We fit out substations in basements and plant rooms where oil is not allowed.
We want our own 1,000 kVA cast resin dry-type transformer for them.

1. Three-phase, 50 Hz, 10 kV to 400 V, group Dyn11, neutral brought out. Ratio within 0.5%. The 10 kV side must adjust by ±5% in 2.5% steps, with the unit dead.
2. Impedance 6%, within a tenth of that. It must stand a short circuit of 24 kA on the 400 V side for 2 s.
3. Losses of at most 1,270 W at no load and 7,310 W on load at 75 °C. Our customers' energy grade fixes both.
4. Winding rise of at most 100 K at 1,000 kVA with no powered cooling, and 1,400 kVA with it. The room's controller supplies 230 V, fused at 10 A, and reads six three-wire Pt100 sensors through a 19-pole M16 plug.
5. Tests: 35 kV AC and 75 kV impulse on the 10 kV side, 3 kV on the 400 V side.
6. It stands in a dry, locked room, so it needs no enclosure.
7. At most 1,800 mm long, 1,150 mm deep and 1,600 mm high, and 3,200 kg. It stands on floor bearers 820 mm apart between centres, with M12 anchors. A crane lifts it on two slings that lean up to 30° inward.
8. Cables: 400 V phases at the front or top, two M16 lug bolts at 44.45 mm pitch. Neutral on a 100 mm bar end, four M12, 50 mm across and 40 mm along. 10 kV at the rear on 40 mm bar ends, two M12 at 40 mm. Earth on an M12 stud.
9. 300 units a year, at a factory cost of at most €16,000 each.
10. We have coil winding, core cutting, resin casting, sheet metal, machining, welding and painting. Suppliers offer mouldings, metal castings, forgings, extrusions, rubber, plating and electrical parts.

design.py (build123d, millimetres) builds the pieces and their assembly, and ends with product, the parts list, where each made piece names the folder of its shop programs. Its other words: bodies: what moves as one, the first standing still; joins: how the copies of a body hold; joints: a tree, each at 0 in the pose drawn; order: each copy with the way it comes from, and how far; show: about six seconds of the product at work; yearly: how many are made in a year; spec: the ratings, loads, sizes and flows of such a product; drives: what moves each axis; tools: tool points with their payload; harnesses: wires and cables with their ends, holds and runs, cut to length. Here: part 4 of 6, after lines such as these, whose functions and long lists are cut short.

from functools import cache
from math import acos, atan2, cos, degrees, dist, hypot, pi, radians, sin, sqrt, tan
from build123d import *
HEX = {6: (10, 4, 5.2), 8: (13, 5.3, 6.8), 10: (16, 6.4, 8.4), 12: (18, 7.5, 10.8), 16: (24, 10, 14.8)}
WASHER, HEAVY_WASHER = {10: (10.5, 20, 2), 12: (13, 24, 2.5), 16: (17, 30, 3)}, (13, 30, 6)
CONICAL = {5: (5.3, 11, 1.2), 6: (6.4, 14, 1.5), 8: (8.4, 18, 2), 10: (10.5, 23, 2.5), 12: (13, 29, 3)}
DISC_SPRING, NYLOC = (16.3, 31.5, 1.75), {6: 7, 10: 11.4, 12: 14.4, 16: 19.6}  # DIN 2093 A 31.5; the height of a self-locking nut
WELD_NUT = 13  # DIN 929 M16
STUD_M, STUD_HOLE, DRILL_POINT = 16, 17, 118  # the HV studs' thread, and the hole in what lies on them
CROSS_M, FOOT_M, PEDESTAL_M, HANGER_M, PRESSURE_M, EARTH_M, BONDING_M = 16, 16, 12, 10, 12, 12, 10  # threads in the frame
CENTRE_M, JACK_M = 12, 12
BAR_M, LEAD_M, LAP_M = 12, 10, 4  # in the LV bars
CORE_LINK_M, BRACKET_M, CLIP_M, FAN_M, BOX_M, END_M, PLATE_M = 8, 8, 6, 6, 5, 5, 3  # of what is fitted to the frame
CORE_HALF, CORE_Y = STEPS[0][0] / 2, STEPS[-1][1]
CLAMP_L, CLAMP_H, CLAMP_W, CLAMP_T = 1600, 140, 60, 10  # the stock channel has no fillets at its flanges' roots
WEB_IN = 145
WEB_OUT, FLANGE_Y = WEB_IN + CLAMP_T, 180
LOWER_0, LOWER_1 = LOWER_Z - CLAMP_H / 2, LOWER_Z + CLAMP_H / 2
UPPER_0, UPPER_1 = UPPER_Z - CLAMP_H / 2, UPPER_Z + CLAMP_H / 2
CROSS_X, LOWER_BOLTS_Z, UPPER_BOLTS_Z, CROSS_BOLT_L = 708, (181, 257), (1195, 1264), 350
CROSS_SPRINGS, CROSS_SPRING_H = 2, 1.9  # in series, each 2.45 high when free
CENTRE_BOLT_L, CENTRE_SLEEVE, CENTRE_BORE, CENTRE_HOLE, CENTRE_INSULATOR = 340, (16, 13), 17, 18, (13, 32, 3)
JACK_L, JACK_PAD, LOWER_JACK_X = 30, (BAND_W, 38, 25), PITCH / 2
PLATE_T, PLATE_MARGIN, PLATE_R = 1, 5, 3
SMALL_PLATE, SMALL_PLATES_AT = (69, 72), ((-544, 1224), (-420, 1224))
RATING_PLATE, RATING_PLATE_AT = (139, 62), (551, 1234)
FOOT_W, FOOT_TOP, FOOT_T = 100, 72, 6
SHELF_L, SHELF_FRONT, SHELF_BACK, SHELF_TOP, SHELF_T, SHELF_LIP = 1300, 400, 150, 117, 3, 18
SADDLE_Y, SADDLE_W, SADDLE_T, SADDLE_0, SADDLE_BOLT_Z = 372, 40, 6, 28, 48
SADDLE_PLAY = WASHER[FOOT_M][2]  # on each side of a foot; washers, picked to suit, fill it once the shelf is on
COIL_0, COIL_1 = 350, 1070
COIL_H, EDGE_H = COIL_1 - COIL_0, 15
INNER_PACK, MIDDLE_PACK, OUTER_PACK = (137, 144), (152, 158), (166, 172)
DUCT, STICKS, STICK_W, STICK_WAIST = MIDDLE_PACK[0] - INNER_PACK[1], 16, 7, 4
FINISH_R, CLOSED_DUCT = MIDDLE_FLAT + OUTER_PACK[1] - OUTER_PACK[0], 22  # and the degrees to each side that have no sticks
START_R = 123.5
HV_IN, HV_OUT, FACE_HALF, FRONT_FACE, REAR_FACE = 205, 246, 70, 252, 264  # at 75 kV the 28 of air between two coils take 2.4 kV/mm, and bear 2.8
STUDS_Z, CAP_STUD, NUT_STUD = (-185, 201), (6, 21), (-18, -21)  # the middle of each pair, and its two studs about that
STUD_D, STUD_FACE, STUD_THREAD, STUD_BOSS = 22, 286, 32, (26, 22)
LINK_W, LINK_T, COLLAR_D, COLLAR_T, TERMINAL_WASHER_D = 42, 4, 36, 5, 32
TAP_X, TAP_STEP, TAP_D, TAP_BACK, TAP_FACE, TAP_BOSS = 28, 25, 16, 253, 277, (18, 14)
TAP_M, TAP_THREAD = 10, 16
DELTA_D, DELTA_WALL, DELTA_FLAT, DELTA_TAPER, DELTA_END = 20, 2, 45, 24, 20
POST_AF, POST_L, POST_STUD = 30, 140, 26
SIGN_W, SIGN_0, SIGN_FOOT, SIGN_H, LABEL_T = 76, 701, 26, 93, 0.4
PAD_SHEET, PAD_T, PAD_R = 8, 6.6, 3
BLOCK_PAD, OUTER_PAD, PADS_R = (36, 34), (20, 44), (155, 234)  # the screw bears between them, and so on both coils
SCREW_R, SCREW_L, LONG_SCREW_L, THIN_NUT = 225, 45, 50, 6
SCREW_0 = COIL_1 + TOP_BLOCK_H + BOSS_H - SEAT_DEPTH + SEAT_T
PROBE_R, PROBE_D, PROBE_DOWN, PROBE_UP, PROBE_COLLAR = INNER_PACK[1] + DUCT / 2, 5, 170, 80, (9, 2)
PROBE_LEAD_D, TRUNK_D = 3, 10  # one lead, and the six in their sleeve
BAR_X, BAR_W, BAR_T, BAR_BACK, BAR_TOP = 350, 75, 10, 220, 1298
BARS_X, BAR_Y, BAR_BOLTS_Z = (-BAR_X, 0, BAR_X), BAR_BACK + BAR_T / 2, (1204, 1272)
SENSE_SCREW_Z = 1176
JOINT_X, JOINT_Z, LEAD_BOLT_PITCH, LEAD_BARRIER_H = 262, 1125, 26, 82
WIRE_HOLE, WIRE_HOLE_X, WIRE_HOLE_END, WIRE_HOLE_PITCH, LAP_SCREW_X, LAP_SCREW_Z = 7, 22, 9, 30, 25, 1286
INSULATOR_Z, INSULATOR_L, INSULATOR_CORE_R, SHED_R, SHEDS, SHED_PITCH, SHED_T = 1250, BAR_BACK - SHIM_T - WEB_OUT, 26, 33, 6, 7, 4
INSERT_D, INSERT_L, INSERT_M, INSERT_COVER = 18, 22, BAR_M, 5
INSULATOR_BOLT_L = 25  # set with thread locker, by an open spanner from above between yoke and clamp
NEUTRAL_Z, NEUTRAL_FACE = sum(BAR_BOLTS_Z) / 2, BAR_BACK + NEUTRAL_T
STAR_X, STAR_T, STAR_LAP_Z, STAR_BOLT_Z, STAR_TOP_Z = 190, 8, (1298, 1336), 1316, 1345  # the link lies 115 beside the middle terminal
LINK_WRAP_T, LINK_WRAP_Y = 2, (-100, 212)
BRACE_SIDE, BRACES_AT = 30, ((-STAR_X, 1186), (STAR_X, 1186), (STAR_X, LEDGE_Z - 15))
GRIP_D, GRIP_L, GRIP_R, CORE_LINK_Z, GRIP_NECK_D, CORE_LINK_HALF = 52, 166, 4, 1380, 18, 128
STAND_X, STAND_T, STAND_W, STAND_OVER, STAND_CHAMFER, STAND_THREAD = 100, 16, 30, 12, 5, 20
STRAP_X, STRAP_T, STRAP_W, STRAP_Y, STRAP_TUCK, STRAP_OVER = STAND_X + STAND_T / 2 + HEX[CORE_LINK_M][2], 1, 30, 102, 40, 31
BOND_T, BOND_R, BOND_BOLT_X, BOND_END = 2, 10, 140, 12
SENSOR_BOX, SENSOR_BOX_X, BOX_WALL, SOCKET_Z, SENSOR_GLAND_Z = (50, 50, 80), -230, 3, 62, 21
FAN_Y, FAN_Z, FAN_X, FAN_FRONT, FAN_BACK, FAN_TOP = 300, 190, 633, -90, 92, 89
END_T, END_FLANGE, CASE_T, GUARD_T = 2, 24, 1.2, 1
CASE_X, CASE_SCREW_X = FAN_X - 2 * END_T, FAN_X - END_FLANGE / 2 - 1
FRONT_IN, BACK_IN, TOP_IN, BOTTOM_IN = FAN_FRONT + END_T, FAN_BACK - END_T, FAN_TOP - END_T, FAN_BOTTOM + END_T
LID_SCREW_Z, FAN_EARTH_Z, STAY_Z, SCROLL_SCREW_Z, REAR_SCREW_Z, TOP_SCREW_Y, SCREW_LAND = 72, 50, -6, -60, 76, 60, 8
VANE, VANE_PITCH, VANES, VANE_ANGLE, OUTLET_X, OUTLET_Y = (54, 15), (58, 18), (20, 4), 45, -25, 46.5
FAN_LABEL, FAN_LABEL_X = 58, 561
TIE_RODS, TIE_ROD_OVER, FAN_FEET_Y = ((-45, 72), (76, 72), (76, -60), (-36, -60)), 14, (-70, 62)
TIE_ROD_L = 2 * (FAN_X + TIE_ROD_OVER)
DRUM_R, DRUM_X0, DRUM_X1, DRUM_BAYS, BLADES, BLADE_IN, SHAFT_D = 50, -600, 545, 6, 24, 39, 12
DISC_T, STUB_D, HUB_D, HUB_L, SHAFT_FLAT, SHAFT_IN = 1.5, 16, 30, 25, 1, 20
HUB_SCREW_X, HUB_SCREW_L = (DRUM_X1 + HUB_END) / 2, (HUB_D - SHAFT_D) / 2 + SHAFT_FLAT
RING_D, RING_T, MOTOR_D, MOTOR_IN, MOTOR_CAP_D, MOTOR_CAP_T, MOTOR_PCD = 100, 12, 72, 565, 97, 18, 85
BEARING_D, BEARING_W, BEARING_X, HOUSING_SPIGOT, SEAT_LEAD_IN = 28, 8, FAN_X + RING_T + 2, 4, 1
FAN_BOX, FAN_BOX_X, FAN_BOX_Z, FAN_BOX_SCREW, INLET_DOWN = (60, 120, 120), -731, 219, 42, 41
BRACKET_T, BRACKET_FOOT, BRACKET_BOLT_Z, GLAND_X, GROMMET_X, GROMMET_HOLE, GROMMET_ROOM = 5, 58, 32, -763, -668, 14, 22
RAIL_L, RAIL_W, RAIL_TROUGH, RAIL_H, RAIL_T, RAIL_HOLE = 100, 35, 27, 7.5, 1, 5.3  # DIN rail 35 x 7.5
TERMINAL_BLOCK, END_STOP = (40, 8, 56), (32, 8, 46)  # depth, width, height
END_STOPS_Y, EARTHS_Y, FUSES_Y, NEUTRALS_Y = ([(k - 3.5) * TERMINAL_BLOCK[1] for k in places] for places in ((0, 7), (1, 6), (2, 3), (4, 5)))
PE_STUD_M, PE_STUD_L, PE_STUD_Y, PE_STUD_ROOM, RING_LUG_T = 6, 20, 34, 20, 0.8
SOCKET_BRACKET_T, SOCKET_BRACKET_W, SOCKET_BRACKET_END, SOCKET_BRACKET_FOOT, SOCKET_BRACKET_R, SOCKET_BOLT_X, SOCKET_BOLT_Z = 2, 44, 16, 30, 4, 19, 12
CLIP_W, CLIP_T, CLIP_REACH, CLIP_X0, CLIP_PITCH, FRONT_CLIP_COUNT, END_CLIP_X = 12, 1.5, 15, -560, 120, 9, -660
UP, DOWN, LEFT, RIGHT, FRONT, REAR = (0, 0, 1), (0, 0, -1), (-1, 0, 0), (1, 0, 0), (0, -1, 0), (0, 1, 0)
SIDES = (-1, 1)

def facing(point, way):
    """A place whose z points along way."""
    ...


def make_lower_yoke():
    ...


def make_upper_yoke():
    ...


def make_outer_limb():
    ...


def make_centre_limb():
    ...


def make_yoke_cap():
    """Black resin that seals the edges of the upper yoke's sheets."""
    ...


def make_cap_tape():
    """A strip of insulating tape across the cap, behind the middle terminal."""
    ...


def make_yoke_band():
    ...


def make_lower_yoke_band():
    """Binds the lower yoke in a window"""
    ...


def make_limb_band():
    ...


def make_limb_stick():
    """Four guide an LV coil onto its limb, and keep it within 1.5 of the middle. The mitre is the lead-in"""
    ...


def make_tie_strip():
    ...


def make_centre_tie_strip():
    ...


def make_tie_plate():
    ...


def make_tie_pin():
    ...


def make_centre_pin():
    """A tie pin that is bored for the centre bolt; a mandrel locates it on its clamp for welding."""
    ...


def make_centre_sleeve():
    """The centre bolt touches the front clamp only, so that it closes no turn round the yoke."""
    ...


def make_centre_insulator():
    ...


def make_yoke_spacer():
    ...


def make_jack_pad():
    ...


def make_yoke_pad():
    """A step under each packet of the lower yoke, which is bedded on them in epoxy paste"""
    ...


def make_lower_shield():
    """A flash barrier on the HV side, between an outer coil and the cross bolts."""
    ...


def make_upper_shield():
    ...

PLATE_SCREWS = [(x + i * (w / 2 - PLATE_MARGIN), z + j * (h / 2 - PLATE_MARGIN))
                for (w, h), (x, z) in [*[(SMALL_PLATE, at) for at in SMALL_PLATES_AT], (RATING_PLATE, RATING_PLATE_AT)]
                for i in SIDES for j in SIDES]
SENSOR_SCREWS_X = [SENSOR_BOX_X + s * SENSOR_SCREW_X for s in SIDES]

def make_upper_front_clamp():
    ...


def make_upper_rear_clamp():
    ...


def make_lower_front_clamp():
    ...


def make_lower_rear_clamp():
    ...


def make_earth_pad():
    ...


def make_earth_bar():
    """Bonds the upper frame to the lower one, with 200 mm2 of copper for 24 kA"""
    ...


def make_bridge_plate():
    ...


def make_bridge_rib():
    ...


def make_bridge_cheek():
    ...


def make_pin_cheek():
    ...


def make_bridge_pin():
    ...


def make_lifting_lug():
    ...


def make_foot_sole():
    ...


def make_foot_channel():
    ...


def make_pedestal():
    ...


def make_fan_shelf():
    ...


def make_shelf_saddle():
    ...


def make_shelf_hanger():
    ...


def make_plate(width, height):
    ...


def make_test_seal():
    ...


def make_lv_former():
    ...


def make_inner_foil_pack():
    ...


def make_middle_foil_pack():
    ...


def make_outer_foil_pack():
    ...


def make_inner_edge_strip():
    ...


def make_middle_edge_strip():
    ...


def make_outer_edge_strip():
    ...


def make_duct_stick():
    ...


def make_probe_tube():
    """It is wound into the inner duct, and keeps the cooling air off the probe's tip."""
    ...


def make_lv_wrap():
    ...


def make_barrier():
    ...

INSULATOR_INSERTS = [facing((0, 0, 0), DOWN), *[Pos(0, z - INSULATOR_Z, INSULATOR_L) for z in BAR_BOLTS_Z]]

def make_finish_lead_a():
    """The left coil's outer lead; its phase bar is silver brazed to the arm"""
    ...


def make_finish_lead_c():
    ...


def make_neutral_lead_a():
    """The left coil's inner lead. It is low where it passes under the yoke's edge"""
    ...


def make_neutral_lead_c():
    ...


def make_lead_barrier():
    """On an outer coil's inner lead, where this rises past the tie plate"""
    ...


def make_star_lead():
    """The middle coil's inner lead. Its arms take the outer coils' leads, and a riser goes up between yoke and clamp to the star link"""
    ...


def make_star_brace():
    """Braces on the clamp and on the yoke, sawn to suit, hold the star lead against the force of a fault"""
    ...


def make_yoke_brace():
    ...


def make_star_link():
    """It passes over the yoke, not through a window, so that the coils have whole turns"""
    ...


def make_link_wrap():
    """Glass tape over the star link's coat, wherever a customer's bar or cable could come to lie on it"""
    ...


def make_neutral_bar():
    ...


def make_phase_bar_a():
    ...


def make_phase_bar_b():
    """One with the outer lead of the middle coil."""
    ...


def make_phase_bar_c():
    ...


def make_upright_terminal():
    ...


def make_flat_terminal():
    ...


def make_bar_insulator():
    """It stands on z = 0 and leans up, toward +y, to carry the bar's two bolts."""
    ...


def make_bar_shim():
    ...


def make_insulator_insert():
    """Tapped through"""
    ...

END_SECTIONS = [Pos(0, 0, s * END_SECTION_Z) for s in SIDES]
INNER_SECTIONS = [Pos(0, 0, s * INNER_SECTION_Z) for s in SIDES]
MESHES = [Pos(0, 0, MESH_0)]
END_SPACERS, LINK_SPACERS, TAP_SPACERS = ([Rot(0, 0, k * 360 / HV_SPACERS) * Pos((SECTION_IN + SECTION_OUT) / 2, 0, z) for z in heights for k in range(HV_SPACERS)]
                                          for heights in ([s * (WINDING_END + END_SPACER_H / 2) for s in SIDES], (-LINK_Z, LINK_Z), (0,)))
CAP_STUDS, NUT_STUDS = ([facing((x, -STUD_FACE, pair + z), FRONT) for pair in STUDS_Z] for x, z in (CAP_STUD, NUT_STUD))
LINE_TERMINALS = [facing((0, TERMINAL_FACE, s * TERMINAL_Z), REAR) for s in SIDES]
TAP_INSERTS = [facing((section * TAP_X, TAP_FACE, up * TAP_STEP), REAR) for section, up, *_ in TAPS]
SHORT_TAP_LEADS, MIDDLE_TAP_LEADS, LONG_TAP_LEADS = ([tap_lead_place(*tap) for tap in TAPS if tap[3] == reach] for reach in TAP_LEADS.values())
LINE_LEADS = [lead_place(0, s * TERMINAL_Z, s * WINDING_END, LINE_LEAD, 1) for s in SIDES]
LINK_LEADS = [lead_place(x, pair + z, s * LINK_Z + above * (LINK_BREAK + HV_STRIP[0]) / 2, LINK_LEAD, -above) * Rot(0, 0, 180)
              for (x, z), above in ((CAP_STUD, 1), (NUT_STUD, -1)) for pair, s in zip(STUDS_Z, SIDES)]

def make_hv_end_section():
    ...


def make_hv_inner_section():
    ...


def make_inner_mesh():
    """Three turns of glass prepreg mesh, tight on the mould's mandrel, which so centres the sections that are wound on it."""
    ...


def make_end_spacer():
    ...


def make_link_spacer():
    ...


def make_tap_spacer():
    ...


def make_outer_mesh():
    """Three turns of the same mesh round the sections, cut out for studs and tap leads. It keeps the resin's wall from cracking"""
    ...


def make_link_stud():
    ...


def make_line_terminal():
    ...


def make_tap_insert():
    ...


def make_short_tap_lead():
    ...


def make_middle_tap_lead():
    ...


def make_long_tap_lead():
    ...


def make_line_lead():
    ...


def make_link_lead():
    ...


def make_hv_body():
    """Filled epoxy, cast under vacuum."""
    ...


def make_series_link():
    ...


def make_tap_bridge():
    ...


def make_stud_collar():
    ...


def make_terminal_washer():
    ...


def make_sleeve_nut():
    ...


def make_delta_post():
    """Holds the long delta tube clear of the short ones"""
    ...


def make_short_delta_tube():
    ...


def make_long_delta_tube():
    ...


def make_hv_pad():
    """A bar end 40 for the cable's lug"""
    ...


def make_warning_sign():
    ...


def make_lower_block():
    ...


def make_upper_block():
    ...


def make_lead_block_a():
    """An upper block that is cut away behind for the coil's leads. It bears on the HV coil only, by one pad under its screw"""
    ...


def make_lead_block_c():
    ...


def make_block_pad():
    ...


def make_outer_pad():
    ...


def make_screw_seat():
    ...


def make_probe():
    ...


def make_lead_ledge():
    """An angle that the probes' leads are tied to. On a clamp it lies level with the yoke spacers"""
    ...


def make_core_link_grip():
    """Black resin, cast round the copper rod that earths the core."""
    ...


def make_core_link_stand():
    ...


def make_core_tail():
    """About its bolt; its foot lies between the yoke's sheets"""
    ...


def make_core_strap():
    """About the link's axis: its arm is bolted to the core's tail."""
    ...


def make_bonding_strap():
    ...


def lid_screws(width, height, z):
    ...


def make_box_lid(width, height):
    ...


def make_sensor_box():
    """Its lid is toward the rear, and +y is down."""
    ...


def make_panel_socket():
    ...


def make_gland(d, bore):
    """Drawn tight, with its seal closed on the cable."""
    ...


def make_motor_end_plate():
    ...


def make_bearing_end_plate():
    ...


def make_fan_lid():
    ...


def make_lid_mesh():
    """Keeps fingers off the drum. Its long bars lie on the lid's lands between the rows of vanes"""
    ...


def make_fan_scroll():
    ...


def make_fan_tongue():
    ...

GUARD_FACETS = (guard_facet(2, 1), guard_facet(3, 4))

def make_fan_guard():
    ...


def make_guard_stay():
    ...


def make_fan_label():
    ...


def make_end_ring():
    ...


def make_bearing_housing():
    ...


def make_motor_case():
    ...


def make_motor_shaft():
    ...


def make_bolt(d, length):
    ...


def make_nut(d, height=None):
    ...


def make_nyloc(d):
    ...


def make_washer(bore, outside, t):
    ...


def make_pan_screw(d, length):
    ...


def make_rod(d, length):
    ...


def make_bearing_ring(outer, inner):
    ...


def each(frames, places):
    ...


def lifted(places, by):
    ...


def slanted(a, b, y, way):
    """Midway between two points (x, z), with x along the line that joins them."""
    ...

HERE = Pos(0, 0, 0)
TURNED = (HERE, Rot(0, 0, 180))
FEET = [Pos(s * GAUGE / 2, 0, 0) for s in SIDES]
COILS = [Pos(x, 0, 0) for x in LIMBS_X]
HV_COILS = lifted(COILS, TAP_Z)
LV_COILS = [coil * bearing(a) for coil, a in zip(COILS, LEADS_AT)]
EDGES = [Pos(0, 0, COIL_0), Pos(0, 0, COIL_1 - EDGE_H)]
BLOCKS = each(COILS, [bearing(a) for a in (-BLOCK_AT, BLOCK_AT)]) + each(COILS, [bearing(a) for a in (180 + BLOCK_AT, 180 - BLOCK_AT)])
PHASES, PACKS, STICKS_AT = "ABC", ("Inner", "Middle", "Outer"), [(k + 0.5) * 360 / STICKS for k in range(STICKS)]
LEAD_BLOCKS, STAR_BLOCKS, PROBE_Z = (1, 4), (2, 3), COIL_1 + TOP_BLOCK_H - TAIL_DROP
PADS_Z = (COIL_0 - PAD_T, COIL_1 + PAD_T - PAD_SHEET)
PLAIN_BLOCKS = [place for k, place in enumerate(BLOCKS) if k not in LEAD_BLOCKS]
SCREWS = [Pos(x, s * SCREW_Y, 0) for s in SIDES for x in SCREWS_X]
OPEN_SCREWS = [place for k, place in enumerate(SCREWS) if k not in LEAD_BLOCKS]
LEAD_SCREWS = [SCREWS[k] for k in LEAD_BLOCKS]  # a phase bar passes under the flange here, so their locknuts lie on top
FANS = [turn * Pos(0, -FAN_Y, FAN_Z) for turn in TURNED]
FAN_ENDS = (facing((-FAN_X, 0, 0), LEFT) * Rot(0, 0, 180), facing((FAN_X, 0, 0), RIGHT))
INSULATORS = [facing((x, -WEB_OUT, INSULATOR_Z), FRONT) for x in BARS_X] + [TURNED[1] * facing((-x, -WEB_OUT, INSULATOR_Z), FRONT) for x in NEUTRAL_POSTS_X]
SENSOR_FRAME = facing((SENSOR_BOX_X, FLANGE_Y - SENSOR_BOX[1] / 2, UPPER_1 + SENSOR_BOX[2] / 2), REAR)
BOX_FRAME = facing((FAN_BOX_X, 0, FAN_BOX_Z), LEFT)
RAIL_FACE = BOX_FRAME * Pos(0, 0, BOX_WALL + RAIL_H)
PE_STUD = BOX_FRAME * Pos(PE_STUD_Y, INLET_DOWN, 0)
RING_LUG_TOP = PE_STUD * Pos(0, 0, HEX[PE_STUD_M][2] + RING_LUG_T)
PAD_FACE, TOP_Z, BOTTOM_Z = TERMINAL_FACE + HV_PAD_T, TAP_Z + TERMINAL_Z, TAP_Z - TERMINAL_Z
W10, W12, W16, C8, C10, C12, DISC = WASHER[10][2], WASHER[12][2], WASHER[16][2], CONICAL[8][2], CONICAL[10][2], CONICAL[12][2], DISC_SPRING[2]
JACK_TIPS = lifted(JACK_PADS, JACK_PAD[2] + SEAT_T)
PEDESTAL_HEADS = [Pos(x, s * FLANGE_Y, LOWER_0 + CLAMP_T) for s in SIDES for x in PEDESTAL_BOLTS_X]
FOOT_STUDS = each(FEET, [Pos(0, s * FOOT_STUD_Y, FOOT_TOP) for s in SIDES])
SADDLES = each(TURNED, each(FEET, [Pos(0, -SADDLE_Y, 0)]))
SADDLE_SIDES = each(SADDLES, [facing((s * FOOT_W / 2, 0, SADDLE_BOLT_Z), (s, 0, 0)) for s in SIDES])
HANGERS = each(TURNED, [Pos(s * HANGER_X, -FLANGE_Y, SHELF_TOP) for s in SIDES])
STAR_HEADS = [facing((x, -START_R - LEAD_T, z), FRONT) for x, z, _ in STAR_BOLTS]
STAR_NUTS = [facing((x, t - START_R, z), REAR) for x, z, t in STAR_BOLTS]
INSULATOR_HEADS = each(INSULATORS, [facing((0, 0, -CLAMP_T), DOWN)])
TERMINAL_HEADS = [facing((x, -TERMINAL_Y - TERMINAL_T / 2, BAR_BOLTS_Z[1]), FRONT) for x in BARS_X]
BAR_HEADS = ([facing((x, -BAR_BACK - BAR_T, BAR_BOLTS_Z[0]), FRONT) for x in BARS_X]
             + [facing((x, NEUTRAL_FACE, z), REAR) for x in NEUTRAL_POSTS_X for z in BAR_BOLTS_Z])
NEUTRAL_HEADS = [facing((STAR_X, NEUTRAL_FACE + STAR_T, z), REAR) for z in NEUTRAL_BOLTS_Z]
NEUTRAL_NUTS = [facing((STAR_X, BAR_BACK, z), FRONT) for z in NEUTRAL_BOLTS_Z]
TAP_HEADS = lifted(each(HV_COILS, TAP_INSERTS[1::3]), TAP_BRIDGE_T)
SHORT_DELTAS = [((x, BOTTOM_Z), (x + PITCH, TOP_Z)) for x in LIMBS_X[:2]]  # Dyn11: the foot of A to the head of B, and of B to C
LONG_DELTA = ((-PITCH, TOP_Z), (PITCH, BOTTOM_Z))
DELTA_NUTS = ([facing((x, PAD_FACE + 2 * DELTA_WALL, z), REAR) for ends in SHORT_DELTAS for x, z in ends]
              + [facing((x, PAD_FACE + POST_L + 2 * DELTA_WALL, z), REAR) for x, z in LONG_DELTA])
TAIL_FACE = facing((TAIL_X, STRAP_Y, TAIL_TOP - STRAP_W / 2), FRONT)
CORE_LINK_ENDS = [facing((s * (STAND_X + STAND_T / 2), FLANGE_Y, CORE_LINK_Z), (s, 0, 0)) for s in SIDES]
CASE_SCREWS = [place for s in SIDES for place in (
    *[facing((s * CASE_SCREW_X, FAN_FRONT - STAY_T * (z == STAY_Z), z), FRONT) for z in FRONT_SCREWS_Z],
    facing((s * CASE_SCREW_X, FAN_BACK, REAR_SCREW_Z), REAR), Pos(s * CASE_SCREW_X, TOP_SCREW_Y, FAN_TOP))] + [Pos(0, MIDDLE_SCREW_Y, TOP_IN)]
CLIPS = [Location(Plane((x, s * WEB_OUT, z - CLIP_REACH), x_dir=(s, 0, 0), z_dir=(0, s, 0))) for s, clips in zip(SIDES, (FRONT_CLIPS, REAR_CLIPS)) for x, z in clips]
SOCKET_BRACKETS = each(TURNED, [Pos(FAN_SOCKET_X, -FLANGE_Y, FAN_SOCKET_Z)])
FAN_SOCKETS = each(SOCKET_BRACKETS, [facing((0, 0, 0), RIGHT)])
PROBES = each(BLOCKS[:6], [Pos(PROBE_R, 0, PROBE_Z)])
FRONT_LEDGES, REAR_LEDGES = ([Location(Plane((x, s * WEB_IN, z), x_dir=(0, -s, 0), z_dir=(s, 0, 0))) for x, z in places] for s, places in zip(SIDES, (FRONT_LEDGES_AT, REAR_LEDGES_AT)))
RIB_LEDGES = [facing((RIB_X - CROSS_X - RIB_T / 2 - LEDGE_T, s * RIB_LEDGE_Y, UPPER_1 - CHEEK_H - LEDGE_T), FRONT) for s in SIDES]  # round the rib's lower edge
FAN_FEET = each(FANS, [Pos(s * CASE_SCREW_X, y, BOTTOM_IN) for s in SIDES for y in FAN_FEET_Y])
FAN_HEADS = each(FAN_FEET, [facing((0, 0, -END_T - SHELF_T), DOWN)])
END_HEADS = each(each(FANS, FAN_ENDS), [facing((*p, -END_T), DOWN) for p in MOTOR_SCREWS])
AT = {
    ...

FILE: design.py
    "Plate screw": [facing((x, -WEB_OUT - PLATE_T, z), FRONT) for x, z in PLATE_SCREWS],
    "Foot sole": FEET,
    "Foot channel": FEET,
    "Pedestal": each(FEET, each(TURNED, [Pos(0, -WEB_IN - CLAMP_W / 2, LOWER_0)])),
    "Pedestal bolt": lifted(PEDESTAL_HEADS, C12),
    "Pedestal washer": PEDESTAL_HEADS,
    "Foot stud": each(FOOT_STUDS, [facing((0, 0, -FOOT_T), DOWN)]),
    "Foot washer": FOOT_STUDS,
    "Foot nut": lifted(FOOT_STUDS, W16),
    "Fan shelf": lifted(TURNED, SHELF_TOP),
    "Shelf saddle": SADDLES,
    "Saddle washer": SADDLE_SIDES,
    "Saddle bolt": lifted(SADDLE_SIDES, SADDLE_PLAY + SADDLE_T),
    "Saddle nut": each(SADDLE_SIDES, [facing((0, 0, -FOOT_T), DOWN)]),
    "Shelf hanger": HANGERS,
    "Hanger bolt": lifted(HANGERS, LOWER_0 + CLAMP_T - SHELF_TOP),
    "Hanger nut": each(HANGERS, [facing((0, 0, -SHELF_T), DOWN)]),
    # LV coils
    "LV former": lifted(LV_COILS, COIL_0),
    **{f"{pack} foil pack": lifted(LV_COILS, COIL_0 + EDGE_H) for pack in PACKS},
    **{f"{pack} edge strip": each(LV_COILS, EDGES) for pack in PACKS},
    "Duct stick": each(LV_COILS, [Rot(0, 0, a) * Pos(r + DUCT / 2, 0, COIL_0) for r in (INNER_PACK[1], MIDDLE_PACK[1]) for a in STICKS_AT if CLOSED_DUCT < a < 360 - CLOSED_DUCT]),
    # Between an outer coil's two arms the tube stands out, and carries its probe
    "Probe tube": [block * Pos(PROBE_R, 0, PROBE_Z if k in LEAD_BLOCKS else COIL_1) for k, block in enumerate(BLOCKS[:6])],
    "LV wrap": lifted(LV_COILS, COIL_0),
    "Barrier": lifted(COILS, COIL_0 - PAD_T),
    "Finish lead A": COILS[:1],
    "Finish lead C": COILS[2:],
    "Neutral lead A": COILS[:1],
    "Neutral lead C": COILS[2:],
    "Lead barrier": each(LV_COILS[::2], [facing((START_R, 0, COIL_1 + LEAD_BARRIER_H / 2), LEFT)]),
    "Star lead": [HERE],
    # LV bars
    "Phase bar A": [Pos(-BAR_X, 0, 0)],
    "Phase bar B": [HERE],
    "Phase bar C": [Pos(BAR_X, 0, 0)],
    "Upright terminal": [Pos(s * BAR_X, 0, 0) for s in SIDES],
    "Flat terminal": [HERE],
    "Terminal bolt": lifted(TERMINAL_HEADS, C12),
    "Lap screw": each(TERMINAL_HEADS, [Pos(s * LAP_SCREW_X, LAP_SCREW_Z - BAR_BOLTS_Z[1], 0) for s in SIDES]),
    "Sense screw": [facing((x, -BAR_BACK - BAR_T, SENSE_SCREW_Z), FRONT) for x in BARS_X],
    "Bar bolt": lifted(BAR_HEADS, C12),
    "Bar washer": TERMINAL_HEADS + BAR_HEADS,
    "Bar insulator": INSULATORS,
    "Insulator insert": each(INSULATORS, INSULATOR_INSERTS),
    "Insulator bolt": INSULATOR_HEADS,
    "Bar shim": each(INSULATORS, [Pos(0, NEUTRAL_Z - INSULATOR_Z, INSULATOR_L) * Rot(0, 0, 90)]),
    "Star link": [Pos(STAR_X, 0, 0)],
    "Link wrap": [facing((STAR_X, LINK_WRAP_Y[0], STAR_TOP_Z), REAR)],
    "Star bolt": lifted(STAR_HEADS, C10),
    "Star washer": STAR_HEADS + STAR_NUTS,
    "Star nut": lifted(STAR_NUTS, C10),
    "Star brace": [facing((x, -WEB_IN, z), REAR) for x, z in BRACES_AT],
    "Yoke brace": [facing((x, -CORE_Y, z), FRONT) for x, z in BRACES_AT],
    "Neutral bar": [facing((0, BAR_BACK, NEUTRAL_Z), REAR)],
    "Neutral bolt": lifted(NEUTRAL_HEADS, C12),
    "Neutral washer": NEUTRAL_HEADS + NEUTRAL_NUTS,
    "Neutral nut": lifted(NEUTRAL_NUTS, C12),
    # HV coils
    "HV body": HV_COILS,
    "Inner mesh": each(HV_COILS, MESHES),
    "Outer mesh": each(HV_COILS, MESHES),
    "End spacer": each(HV_COILS, END_SPACERS),
    "Link spacer": each(HV_COILS, LINK_SPACERS),
    "Tap spacer": each(HV_COILS, TAP_SPACERS),
    "HV end section": each(HV_COILS, END_SECTIONS),
    "HV inner section": each(HV_COILS, INNER_SECTIONS),
    "Link stud": each(HV_COILS, CAP_STUDS + NUT_STUDS),
    "Line terminal": each(HV_COILS, LINE_TERMINALS),
    "Tap insert": each(HV_COILS, TAP_INSERTS),
    "Short tap lead": each(HV_COILS, SHORT_TAP_LEADS),
    "Middle tap lead": each(HV_COILS, MIDDLE_TAP_LEADS),
    "Long tap lead": each(HV_COILS, LONG_TAP_LEADS),
    "Line lead": each(HV_COILS, LINE_LEADS),
    "Link lead": each(HV_COILS, LINK_LEADS),
    "Series link": each(HV_COILS, [Pos(0, 0, z) * slanted(NUT_STUD, CAP_STUD, -STUD_FACE, FRONT) for z in STUDS_Z]),
    "Sleeve nut": lifted(each(HV_COILS, CAP_STUDS), LINK_T + DISC),
    "Stud collar": lifted(each(HV_COILS, NUT_STUDS), LINK_T),
    "Link washer": lifted(each(HV_COILS, CAP_STUDS), LINK_T) + lifted(each(HV_COILS, NUT_STUDS), LINK_T + COLLAR_T),
    "Link nut": lifted(each(HV_COILS, NUT_STUDS), LINK_T + COLLAR_T + DISC),
    "Tap bridge": each(HV_COILS, [slanted((-TAP_X, -TAP_STEP / 2), (TAP_X, TAP_STEP / 2), TAP_FACE, REAR)]),
    "Tap bolt": lifted(TAP_HEADS, C10),
    "Tap washer": TAP_HEADS,
    "HV pad": [coil * LINE_TERMINALS[1] * turn for coil, turn in zip(HV_COILS, (*TURNED, TURNED[1]))],
    "Terminal washer": each(HV_COILS, LINE_TERMINALS[:1]),
    "Short delta tube": [slanted(*ends, PAD_FACE + DELTA_WALL, REAR) for ends in SHORT_DELTAS],
    "Long delta tube": [slanted(*LONG_DELTA, PAD_FACE + POST_L + DELTA_WALL, REAR)],
    "Delta post": [facing((x, PAD_FACE, z), REAR) for x, z in LONG_DELTA],
    "Delta washer": DELTA_NUTS,
    "Delta nut": lifted(DELTA_NUTS, DISC),
    "Warning sign": each(COILS, [facing((0, -FRONT_FACE, SIGN_0), FRONT)]),
    # Blocks
    "Lower block": lifted(BLOCKS, LOWER_1),
    "Upper block": lifted(PLAIN_BLOCKS, COIL_1),
    "Lead block A": lifted([BLOCKS[LEAD_BLOCKS[0]]], COIL_1),
    "Lead block C": lifted([BLOCKS[LEAD_BLOCKS[1]]], COIL_1),
    "Block pad": [block * Pos(PADS_R[0], 0, z) for blocks, z in zip((BLOCKS, PLAIN_BLOCKS), PADS_Z) for block in blocks],
    "Outer pad": [block * Pos(SCREW_R if z > COIL_0 and k in LEAD_BLOCKS else PADS_R[1], 0, z) for z in PADS_Z for k, block in enumerate(BLOCKS)],
    "Screw seat": JACK_TIPS + lifted(SCREWS, SCREW_0),
    "Pressure screw": lifted(OPEN_SCREWS, SCREW_0 + SCREW_L),
    "Long pressure screw": lifted(LEAD_SCREWS, SCREW_0 + LONG_SCREW_L),
    "Locknut": each(OPEN_SCREWS, [facing((0, 0, UPPER_0), DOWN)]) + lifted(LEAD_SCREWS, UPPER_0 + CLAMP_T),
    # Core earthing and probes
    "Core tail": lifted([TAIL_FACE], -STRAP_T),
    "Tail bolt": [TAIL_FACE * facing((0, 0, -2 * STRAP_T), DOWN)],
    "Tail washer": [TAIL_FACE],
    "Tail nut": lifted([TAIL_FACE], C8),
    "Core strap": [Pos(-STRAP_X, FLANGE_Y, CORE_LINK_Z)],
    "Bonding strap": [Pos(STRAP_X, FLANGE_Y, CORE_LINK_Z)],
    "Core link": [facing((CORE_LINK_HALF, FLANGE_Y, CORE_LINK_Z), RIGHT)],
    "Core link grip": [facing((0, FLANGE_Y, CORE_LINK_Z), RIGHT)],
    "Core link stand": [Pos(s * STAND_X, FLANGE_Y, UPPER_1) for s in SIDES],
    "Core link nut": CORE_LINK_ENDS + [end * Pos(0, 0, HEX[CORE_LINK_M][2] + t) for end, t in zip(CORE_LINK_ENDS, (STRAP_T, BOND_T))],

    "Stand bolt": [facing((s * STAND_X, FLANGE_Y, UPPER_1 - CLAMP_T), DOWN) for s in SIDES],
    "Bonding bolt": [Pos(BOND_BOLT_X, FLANGE_Y, UPPER_1 + BOND_T)],
    "Probe": PROBES,
    "Lead ledge": FRONT_LEDGES + RIB_LEDGES + REAR_LEDGES,  # in turn along the leads
    "Sensor box": [SENSOR_FRAME],
    "Sensor box lid": lifted([SENSOR_FRAME], SENSOR_BOX[1]),
    "Sensor socket": [SENSOR_FRAME * facing((0, SENSOR_BOX[2] / 2 - SOCKET_Z, 0), DOWN)],
    "Sensor gland": [facing((SENSOR_BOX_X - SENSOR_BOX[0] / 2, FLANGE_Y, UPPER_1 + SENSOR_GLAND_Z), LEFT)],
    "Sensor box screw": [facing((x, FLANGE_Y, UPPER_1 - CLAMP_T), DOWN) for x in SENSOR_SCREWS_X],
    "Lid screw": [SENSOR_FRAME * Pos(*p) for p in lid_screws(SENSOR_BOX[0], SENSOR_BOX[2], SENSOR_BOX[1])] + [BOX_FRAME * Pos(*p) for p in lid_screws(*FAN_BOX[1:], FAN_BOX[0])],
    # Fans
    "Motor end plate": FANS,
    "Bearing end plate": FANS,
    "Fan lid": FANS,
    "Lid mesh": each(FANS, [Pos(OUTLET_X, OUTLET_Y + CASE_T / 2, TOP_IN)]),
    "Fan scroll": FANS,
    "Fan tongue": FANS,
    "Fan guard": FANS,
    "Guard stay": each(FANS, [facing((0, FAN_FRONT, STAY_Z), FRONT)]),
    "Fan label": each(FANS, [Location(GUARD_FACETS[0]) * Pos(FAN_LABEL_X, FAN_LABEL / 2 + 3, 0)]),
    "End ring": each(FANS, FAN_ENDS),
    "Bearing housing": lifted(each(FANS, FAN_ENDS[:1]), RING_T),
    "Bearing outer ring": lifted(each(FANS, FAN_ENDS[:1]), BEARING_X - FAN_X),
    "Bearing inner ring": lifted(each(FANS, FAN_ENDS[:1]), BEARING_X - FAN_X),
    "Motor case": lifted(each(FANS, FAN_ENDS[1:]), RING_T),
    "Motor shaft": lifted(each(FANS, FAN_ENDS[1:]), RING_T),
    "Fan drum": each(FANS, [facing((0, 0, 0), RIGHT)]),
    "Hub screw": each(FANS, [facing((HUB_SCREW_X, HUB_D / 2, 0), REAR)]),
    "End washer": END_HEADS,
    "End screw": lifted(END_HEADS, CONICAL[END_M][2]),
    "Case screw": each(FANS, CASE_SCREWS),
    "Fan earth screw": each(FANS, [facing((s * CASE_SCREW_X, FAN_FRONT, FAN_EARTH_Z), FRONT) for s in SIDES]),
    "Fan tie rod": each(FANS, [facing((TIE_ROD_L / 2, *p), RIGHT) for p in TIE_RODS]),
    "Tie rod nut": each(FANS, [facing((s * FAN_X, *p), (s, 0, 0)) for s in SIDES for p in TIE_RODS]),
    "Clinch nut": FAN_FEET,
    "Earth clinch nut": each(FANS, [facing((s * CASE_SCREW_X, FRONT_IN, FAN_EARTH_Z), REAR) for s in SIDES]),
    "Fan washer": FAN_HEADS,
    "Fan screw": lifted(FAN_HEADS, CONICAL[FAN_M][2]),
    # The fans' terminal box
    "Box bracket": [Pos(0, 0, FAN_BOX_Z)],
    "Bracket bolt": [facing((GLAND_X, WEB_IN - BRACKET_T, FAN_BOX_Z + s * BRACKET_BOLT_Z), FRONT) for s in SIDES],
    "Earth stud": [PE_STUD * facing((0, 0, -BRACKET_T), DOWN)],
    "Earth stud washer": [RING_LUG_TOP],
    "Earth stud nut": [PE_STUD, *lifted([RING_LUG_TOP], CONICAL[PE_STUD_M][2])],
    "Fan box": [BOX_FRAME],
    "Fan box lid": lifted([BOX_FRAME], FAN_BOX[0]),
    "DIN rail": lifted([BOX_FRAME], BOX_WALL),
    "Rail screw": [BOX_FRAME * Pos(s * FAN_BOX_SCREW, 0, BOX_WALL + RAIL_T) for s in SIDES],
    "Fuse terminal": [RAIL_FACE * Pos(y, 0, 0) for y in FUSES_Y],
    "Neutral terminal": [RAIL_FACE * Pos(y, 0, 0) for y in NEUTRALS_Y],
    "Earth terminal": [RAIL_FACE * Pos(y, 0, 0) for y in EARTHS_Y],
    "End stop": [RAIL_FACE * Pos(y, 0, 0) for y in END_STOPS_Y],
    "Terminal jumper": [RAIL_FACE * Pos(sum(pair) / 2, 0, TERMINAL_BLOCK[0]) for pair in (FUSES_Y, NEUTRALS_Y)],
    "Fan gland": [facing((GLAND_X, s * FAN_BOX[1] / 2, FAN_BOX_Z), (0, s, 0)) for s in SIDES],
    "Mains inlet": [facing((GLAND_X, -FAN_BOX[1] / 2, FAN_BOX_Z - INLET_DOWN), FRONT)],
    "Grommet": [facing((x, s * WEB_OUT, FAN_BOX_Z), (0, s, 0)) for x, s in zip((GROMMET_X, GLAND_X), SIDES)],
    "Cable clip": CLIPS,
    "Clip bolt": lifted(CLIPS, 2 * CLIP_T),
    "Socket bracket": SOCKET_BRACKETS,
    "Socket bracket bolt": each(SOCKET_BRACKETS, [facing((SOCKET_BOLT_X, FLANGE_Y - WEB_OUT - SOCKET_BRACKET_T, s * SOCKET_BOLT_Z), FRONT) for s in SIDES]),
    "Fan socket": FAN_SOCKETS,
    "Socket nut": lifted(FAN_SOCKETS, SOCKET_BRACKET_T) + [SENSOR_FRAME * Pos(0, SENSOR_BOX[2] / 2 - SOCKET_Z, BOX_WALL)],
}

if __name__ == "__main__":
    assembly = Compound(children=[
        *[at * make_lower_yoke() for at in AT["Lower yoke"]],  # Lower yoke
        *[at * make_upper_yoke() for at in AT["Upper yoke"]],  # Upper yoke
        *[at * make_outer_limb() for at in AT["Outer limb"]],  # Outer limb
        *[at * make_centre_limb() for at in AT["Centre limb"]],  # Centre limb
        *[at * make_yoke_cap() for at in AT["Yoke cap"]],  # Yoke cap
        *[at * make_cap_tape() for at in AT["Cap tape"]],  # Cap tape
        *[at * make_yoke_band() for at in AT["Yoke band"]],  # Yoke band
        *[at * make_lower_yoke_band() for at in AT["Lower yoke band"]],  # Lower yoke band
        *[at * make_limb_band() for at in AT["Limb band"]],  # Limb band
        *[at * make_limb_stick() for at in AT["Limb stick"]],  # Limb stick
        *[at * make_tie_strip() for at in AT["Tie strip"]],  # Tie strip
        *[at * make_centre_tie_strip() for at in AT["Centre tie strip"]],  # Centre tie strip
        *[at * make_tie_plate() for at in AT["Tie plate"]],  # Tie plate
        *[at * make_tie_pin() for at in AT["Tie pin"]],  # Tie pin
        *[at * make_centre_pin() for at in AT["Centre pin"]],  # Centre pin
        *[at * make_yoke_spacer() for at in AT["Yoke spacer"]],  # Yoke spacer
        *[at * make_jack_pad() for at in AT["Jack pad"]],  # Jack pad
        *[at * make_yoke_pad() for at in AT["Yoke pad"]],  # Yoke pad
        *[at * make_lower_shield() for at in AT["Lower shield"]],  # Lower shield
        *[at * make_upper_shield() for at in AT["Upper shield"]],  # Upper shield
        *[at * make_lower_front_clamp() for at in AT["Lower front clamp"]],  # Lower front clamp
        *[at * make_lower_rear_clamp() for at in AT["Lower rear clamp"]],  # Lower rear clamp
        *[at * make_upper_front_clamp() for at in AT["Upper front clamp"]],  # Upper front clamp
        *[at * make_upper_rear_clamp() for at in AT["Upper rear clamp"]],  # Upper rear clamp
        *[at * make_bolt(CROSS_M, CROSS_BOLT_L) for at in AT["Painted cross bolt"]],  # Painted cross bolt
        *[at * make_bolt(CROSS_M, CROSS_BOLT_L) for at in AT["Cross bolt"]],  # Cross bolt
        *[at * make_washer(*WASHER[CROSS_M]) for at in AT["Painted cross washer"]],  # Painted cross washer
        *[at * make_washer(*WASHER[CROSS_M]) for at in AT["Cross washer"]],  # Cross washer
        *[at * make_washer(*DISC_SPRING[:2], CROSS_SPRING_H) for at in AT["Cross spring"]],  # Cross spring
        *[at * make_nyloc(CROSS_M) for at in AT["Cross nut"]],  # Cross nut
        *[at * make_centre_sleeve() for at in AT["Centre sleeve"]],  # Centre sleeve
        *[at * make_centre_insulator() for at in AT["Centre insulator"]],  # Centre insulator
        *[at * make_washer(*HEAVY_WASHER) for at in AT["Heavy washer"]],  # Heavy washer
        *[at * make_washer(*CONICAL[CENTRE_M]) for at in AT["Centre spring"]],  # Centre spring
        *[at * make_bolt(CENTRE_M, CENTRE_BOLT_L) for at in AT["Centre bolt"]],  # Centre bolt
        *[at * make_washer(*WASHER[CENTRE_M]) for at in AT["Centre washer"]],  # Centre washer
        *[at * make_nyloc(CENTRE_M) for at in AT["Centre nut"]],  # Centre nut
        *[at * make_bolt(JACK_M, JACK_L) for at in AT["Jack screw"]],  # Jack screw
        *[at * make_nut(JACK_M, THIN_NUT) for at in AT["Jack nut"]],  # Jack nut
        *[at * make_bridge_plate() for at in AT["Bridge plate"]],  # Bridge plate
        *[at * make_bridge_rib() for at in AT["Bridge rib"]],  # Bridge rib
        *[at * make_bridge_cheek() for at in AT["Bridge cheek"]],  # Bridge cheek
        *[at * make_pin_cheek() for at in AT["Pin cheek"]],  # Pin cheek
        *[at * make_bridge_pin() for at in AT["Bridge pin"]],  # Bridge pin
        *[at * make_lifting_lug() for at in AT["Lifting lug"]],  # Lifting lug
        *[at * make_bolt(CROSS_M, 30) for at in AT["Bridge bolt"]],  # Bridge bolt
        *[at * make_washer(*WASHER[CROSS_M]) for at in AT["Bridge washer"]],  # Bridge washer
        *[at * make_earth_pad() for at in AT["Earth pad"]],  # Earth pad
        *[at * make_bolt(EARTH_M, 40) for at in AT["Earth bolt"]],  # Earth bolt
        *[at * make_washer(*CONICAL[EARTH_M]) for at in AT["Earth washer"]],  # Earth washer
        *[at * make_nut(EARTH_M) for at in AT["Earth nut"]],  # Earth nut
        *[at * make_earth_bar() for at in AT["Earth bar"]],  # Earth bar
        *[at * make_bolt(EARTH_M, 35) for at in AT["Earth bar bolt"]],  # Earth bar bolt
        *[at * make_washer(*CONICAL[EARTH_M]) for at in AT["Earth bar washer"]],  # Earth bar washer
        *[at * make_nut(EARTH_M) for at in AT["Earth bar nut"]],  # Earth bar nut
        *[at * make_washer(*WASHER[BONDING_M]) for at in AT["Bonding washer"]],  # Bonding washer
        *[at * make_bolt(BONDING_M, 16) for at in AT["Bonding screw"]],  # Bonding screw
        *[at * make_test_seal() for at in AT["Test seal"]],  # Test seal
        *[at * make_plate(*SMALL_PLATE) for at in AT["Data plate"]],  # Data plate
        *[at * make_plate(*RATING_PLATE) for at in AT["Rating plate"]],  # Rating plate
        *[at * make_pan_screw(PLATE_M, 6) for at in AT["Plate screw"]],  # Plate screw
        *[at * make_foot_sole() for at in AT["Foot sole"]],  # Foot sole
        *[at * make_foot_channel() for at in AT["Foot channel"]],  # Foot channel
        *[at * make_pedestal() for at in AT["Pedestal"]],  # Pedestal
        *[at * make_bolt(PEDESTAL_M, 30) for at in AT["Pedestal bolt"]],  # Pedestal bolt
        *[at * make_washer(*CONICAL[PEDESTAL_M]) for at in AT["Pedestal washer"]],  # Pedestal washer
        *[at * make_bolt(FOOT_M, 30) for at in AT["Foot stud"]],  # Foot stud
        *[at * make_washer(*WASHER[FOOT_M]) for at in AT["Foot washer"]],  # Foot washer
        *[at * make_nut(FOOT_M) for at in AT["Foot nut"]],  # Foot nut
        *[at * make_fan_shelf() for at in AT["Fan shelf"]],  # Fan shelf
        *[at * make_shelf_saddle() for at in AT["Shelf saddle"]],  # Shelf saddle
        *[at * make_washer(*WASHER[FOOT_M]) for at in AT["Saddle washer"]],  # Saddle washer
        *[at * make_bolt(FOOT_M, 30) for at in AT["Saddle bolt"]],  # Saddle bolt
        *[at * make_nut(FOOT_M, WELD_NUT) for at in AT["Saddle nut"]],  # Saddle nut
        *[at * make_shelf_hanger() for at in AT["Shelf hanger"]],  # Shelf hanger
        *[at * make_bolt(HANGER_M, 55) for at in AT["Hanger bolt"]],  # Hanger bolt
        *[at * make_nyloc(HANGER_M) for at in AT["Hanger nut"]],  # Hanger nut
        *[at * make_lv_former() for at in AT["LV former"]],  # LV former
        *[at * make_inner_foil_pack() for at in AT["Inner foil pack"]],  # Inner foil pack
        *[at * make_middle_foil_pack() for at in AT["Middle foil pack"]],  # Middle foil pack
        *[at * make_outer_foil_pack() for at in AT["Outer foil pack"]],  # Outer foil pack
        *[at * make_inner_edge_strip() for at in AT["Inner edge strip"]],  # Inner edge strip
        *[at * make_middle_edge_strip() for at in AT["Middle edge strip"]],  # Middle edge strip
        *[at * make_outer_edge_strip() for at in AT["Outer edge strip"]],  # Outer edge strip
        *[at * make_duct_stick() for at in AT["Duct stick"]],  # Duct stick
        *[at * make_probe_tube() for at in AT["Probe tube"]],  # Probe tube
        *[at * make_lv_wrap() for at in AT["LV wrap"]],  # LV wrap
        *[at * make_barrier() for at in AT["Barrier"]],  # Barrier
        *[at * make_finish_lead_a() for at in AT["Finish lead A"]],  # Finish lead A
        *[at * make_finish_lead_c() for at in AT["Finish lead C"]],  # Finish lead C
        *[at * make_neutral_lead_a() for at in AT["Neutral lead A"]],  # Neutral lead A
        *[at * make_neutral_lead_c() for at in AT["Neutral lead C"]],  # Neutral lead C
        *[at * make_lead_barrier() for at in AT["Lead barrier"]],  # Lead barrier
        *[at * make_star_lead() for at in AT["Star lead"]],  # Star lead
        *[at * make_phase_bar_a() for at in AT["Phase bar A"]],  # Phase bar A
        *[at * make_phase_bar_b() for at in AT["Phase bar B"]],  # Phase bar B
        *[at * make_phase_bar_c() for at in AT["Phase bar C"]],  # Phase bar C
        *[at * make_upright_terminal() for at in AT["Upright terminal"]],  # Upright terminal
        *[at * make_flat_terminal() for at in AT["Flat terminal"]],  # Flat terminal
        *[at * make_bolt(BAR_M, 40) for at in AT["Terminal bolt"]],  # Terminal bolt
        *[at * make_pan_screw(LAP_M, 16) for at in AT["Lap screw"]],  # Lap screw
        *[at * make_pan_screw(LAP_M, 8) for at in AT["Sense screw"]],  # Sense screw
        *[at * make_bolt(BAR_M, 30) for at in AT["Bar bolt"]],  # Bar bolt
        *[at * make_washer(*CONICAL[BAR_M]) for at in AT["Bar washer"]],  # Bar washer
        *[at * make_bar_insulator() for at in AT["Bar insulator"]],  # Bar insulator
        *[at * make_insulator_insert() for at in AT["Insulator insert"]],  # Insulator insert
        *[at * make_bolt(INSERT_M, INSULATOR_BOLT_L) for at in AT["Insulator bolt"]],  # Insulator bolt
        *[at * make_bar_shim() for at in AT["Bar shim"]],  # Bar shim
        *[at * make_star_link() for at in AT["Star link"]],  # Star link
        *[at * make_link_wrap() for at in AT["Link wrap"]],  # Link wrap
        *[at * make_bolt(LEAD_M, 35) for at in AT["Star bolt"]],  # Star bolt
        *[at * make_washer(*CONICAL[LEAD_M]) for at in AT["Star washer"]],  # Star washer
        *[at * make_nut(LEAD_M) for at in AT["Star nut"]],  # Star nut
        *[at * make_star_brace() for at in AT["Star brace"]],  # Star brace
        *[at * make_yoke_brace() for at in AT["Yoke brace"]],  # Yoke brace
        *[at * make_neutral_bar() for at in AT["Neutral bar"]],  # Neutral bar
        *[at * make_bolt(BAR_M, 40) for at in AT["Neutral bolt"]],  # Neutral bolt
        *[at * make_washer(*CONICAL[BAR_M]) for at in AT["Neutral washer"]],  # Neutral washer
        *[at * make_nut(BAR_M) for at in AT["Neutral nut"]],  # Neutral nut
        *[at * make_hv_body() for at in AT["HV body"]],  # HV body
        *[at * make_inner_mesh() for at in AT["Inner mesh"]],  # Inner mesh
        *[at * make_outer_mesh() for at in AT["Outer mesh"]],  # Outer mesh
        *[at * make_end_spacer() for at in AT["End spacer"]],  # End spacer
        *[at * make_link_spacer() for at in AT["Link spacer"]],  # Link spacer
        *[at * make_tap_spacer() for at in AT["Tap spacer"]],  # Tap spacer
        *[at * make_hv_end_section() for at in AT["HV end section"]],  # HV end section
        *[at * make_hv_inner_section() for at in AT["HV inner section"]],  # HV inner section
        *[at * make_link_stud() for at in AT["Link stud"]],  # Link stud
        *[at * make_line_terminal() for at in AT["Line terminal"]],  # Line terminal
        *[at * make_tap_insert() for at in AT["Tap insert"]],  # Tap insert
        *[at * make_short_tap_lead() for at in AT["Short tap lead"]],  # Short tap lead
        *[at * make_middle_tap_lead() for at in AT["Middle tap lead"]],  # Middle tap lead
        *[at * make_long_tap_lead() for at in AT["Long tap lead"]],  # Long tap lead
        *[at * make_line_lead() for at in AT["Line lead"]],  # Line lead
        *[at * make_link_lead() for at in AT["Link lead"]],  # Link lead
        *[at * make_series_link() for at in AT["Series link"]],  # Series link
        *[at * make_sleeve_nut() for at in AT["Sleeve nut"]],  # Sleeve nut
        *[at * make_stud_collar() for at in AT["Stud collar"]],  # Stud collar
        *[at * make_washer(*DISC_SPRING) for at in AT["Link washer"]],  # Link washer
        *[at * make_nut(STUD_M) for at in AT["Link nut"]],  # Link nut
        *[at * make_tap_bridge() for at in AT["Tap bridge"]],  # Tap bridge
        *[at * make_bolt(TAP_M, 20) for at in AT["Tap bolt"]],  # Tap bolt
        *[at * make_washer(*CONICAL[TAP_M]) for at in AT["Tap washer"]],  # Tap washer
        *[at * make_hv_pad() for at in AT["HV pad"]],  # HV pad
        *[at * make_terminal_washer() for at in AT["Terminal washer"]],  # Terminal washer
        *[at * make_short_delta_tube() for at in AT["Short delta tube"]],  # Short delta tube
        *[at * make_long_delta_tube() for at in AT["Long delta tube"]],  # Long delta tube
        *[at * make_delta_post() for at in AT["Delta post"]],  # Delta post
        *[at * make_washer(*DISC_SPRING) for at in AT["Delta washer"]],  # Delta washer
        *[at * make_nut(STUD_M) for at in AT["Delta nut"]],  # Delta nut
        *[at * make_warning_sign() for at in AT["Warning sign"]],  # Warning sign
        *[at * make_lower_block() for at in AT["Lower block"]],  # Lower block
        *[at * make_upper_block() for at in AT["Upper block"]],  # Upper block
        *[at * make_lead_block_a() for at in AT["Lead block A"]],  # Lead block A
        *[at * make_lead_block_c() for at in AT["Lead block C"]],  # Lead block C
        *[at * make_block_pad() for at in AT["Block pad"]],  # Block pad
        *[at * make_outer_pad() for at in AT["Outer pad"]],  # Outer pad
        *[at * make_screw_seat() for at in AT["Screw seat"]],  # Screw seat
        *[at * make_bolt(PRESSURE_M, SCREW_L) for at in AT["Pressure screw"]],  # Pressure screw
        *[at * make_bolt(PRESSURE_M, LONG_SCREW_L) for at in AT["Long pressure screw"]],  # Long pressure screw
        *[at * make_nut(PRESSURE_M, THIN_NUT) for at in AT["Locknut"]],  # Locknut
        *[at * make_core_tail() for at in AT["Core tail"]],  # Core tail
        *[at * make_bolt(CORE_LINK_M, 16) for at in AT["Tail bolt"]],  # Tail bolt
        *[at * make_washer(*CONICAL[CORE_LINK_M]) for at in AT["Tail washer"]],  # Tail washer
        *[at * make_nut(CORE_LINK_M) for at in AT["Tail nut"]],  # Tail nut
        *[at * make_core_strap() for at in AT["Core strap"]],  # Core strap
        *[at * make_bonding_strap() for at in AT["Bonding strap"]],  # Bonding strap
        *[at * make_rod(CORE_LINK_M, 2 * CORE_LINK_HALF) for at in AT["Core link"]],  # Core link
        *[at * make_core_link_grip() for at in AT["Core link grip"]],  # Core link grip
        *[at * make_core_link_stand() for at in AT["Core link stand"]],  # Core link stand
        *[at * make_nut(CORE_LINK_M) for at in AT["Core link nut"]],  # Core link nut
        *[at * make_bolt(CORE_LINK_M, 25) for at in AT["Stand bolt"]],  # Stand bolt
        *[at * make_bolt(CORE_LINK_M, 12) for at in AT["Bonding bolt"]],  # Bonding bolt
        *[at * make_probe() for at in AT["Probe"]],  # Probe
        *[at * make_lead_ledge() for at in AT["Lead ledge"]],  # Lead ledge
        *[at * make_sensor_box() for at in AT["Sensor box"]],  # Sensor box
        *[at * make_box_lid(SENSOR_BOX[0], SENSOR_BOX[2]) for at in AT["Sensor box lid"]],  # Sensor box lid
        *[at * make_panel_socket() for at in AT["Sensor socket"]],  # Sensor socket
        *[at * make_gland(20, TRUNK_D) for at in AT["Sensor gland"]],  # Sensor gland
        *[at * make_pan_screw(BOX_M, 20) for at in AT["Sensor box screw"]],  # Sensor box screw
        *[at * make_pan_screw(3, 10) for at in AT["Lid screw"]],  # Lid screw
        *[at * make_motor_end_plate() for at in AT["Motor end plate"]],  # Motor end plate
        *[at * make_bearing_end_plate() for at in AT["Bearing end plate"]],  # Bearing end plate
        *[at * make_fan_lid() for at in AT["Fan lid"]],  # Fan lid
        *[at * make_lid_mesh() for at in AT["Lid mesh"]],  # Lid mesh
        *[at * make_fan_scroll() for at in AT["Fan scroll"]],  # Fan scroll
        *[at * make_fan_tongue() for at in AT["Fan tongue"]],  # Fan tongue
        *[at * make_fan_guard() for at in AT["Fan guard"]],  # Fan guard
        *[at * make_guard_stay() for at in AT["Guard stay"]],  # Guard stay
        *[at * make_fan_label() for at in AT["Fan label"]],  # Fan label
        *[at * make_end_ring() for at in AT["End ring"]],  # End ring
        *[at * make_bearing_housing() for at in AT["Bearing housing"]],  # Bearing housing
        *[at * make_bearing_ring(BEARING_D, 17.7) for at in AT["Bearing outer ring"]],  # Bearing outer ring
        *[at * make_bearing_ring(17.1, SHAFT_D) for at in AT["Bearing inner ring"]],  # Bearing inner ring
        *[at * make_motor_case() for at in AT["Motor case"]],  # Motor case
        *[at * make_motor_shaft() for at in AT["Motor shaft"]],  # Motor shaft
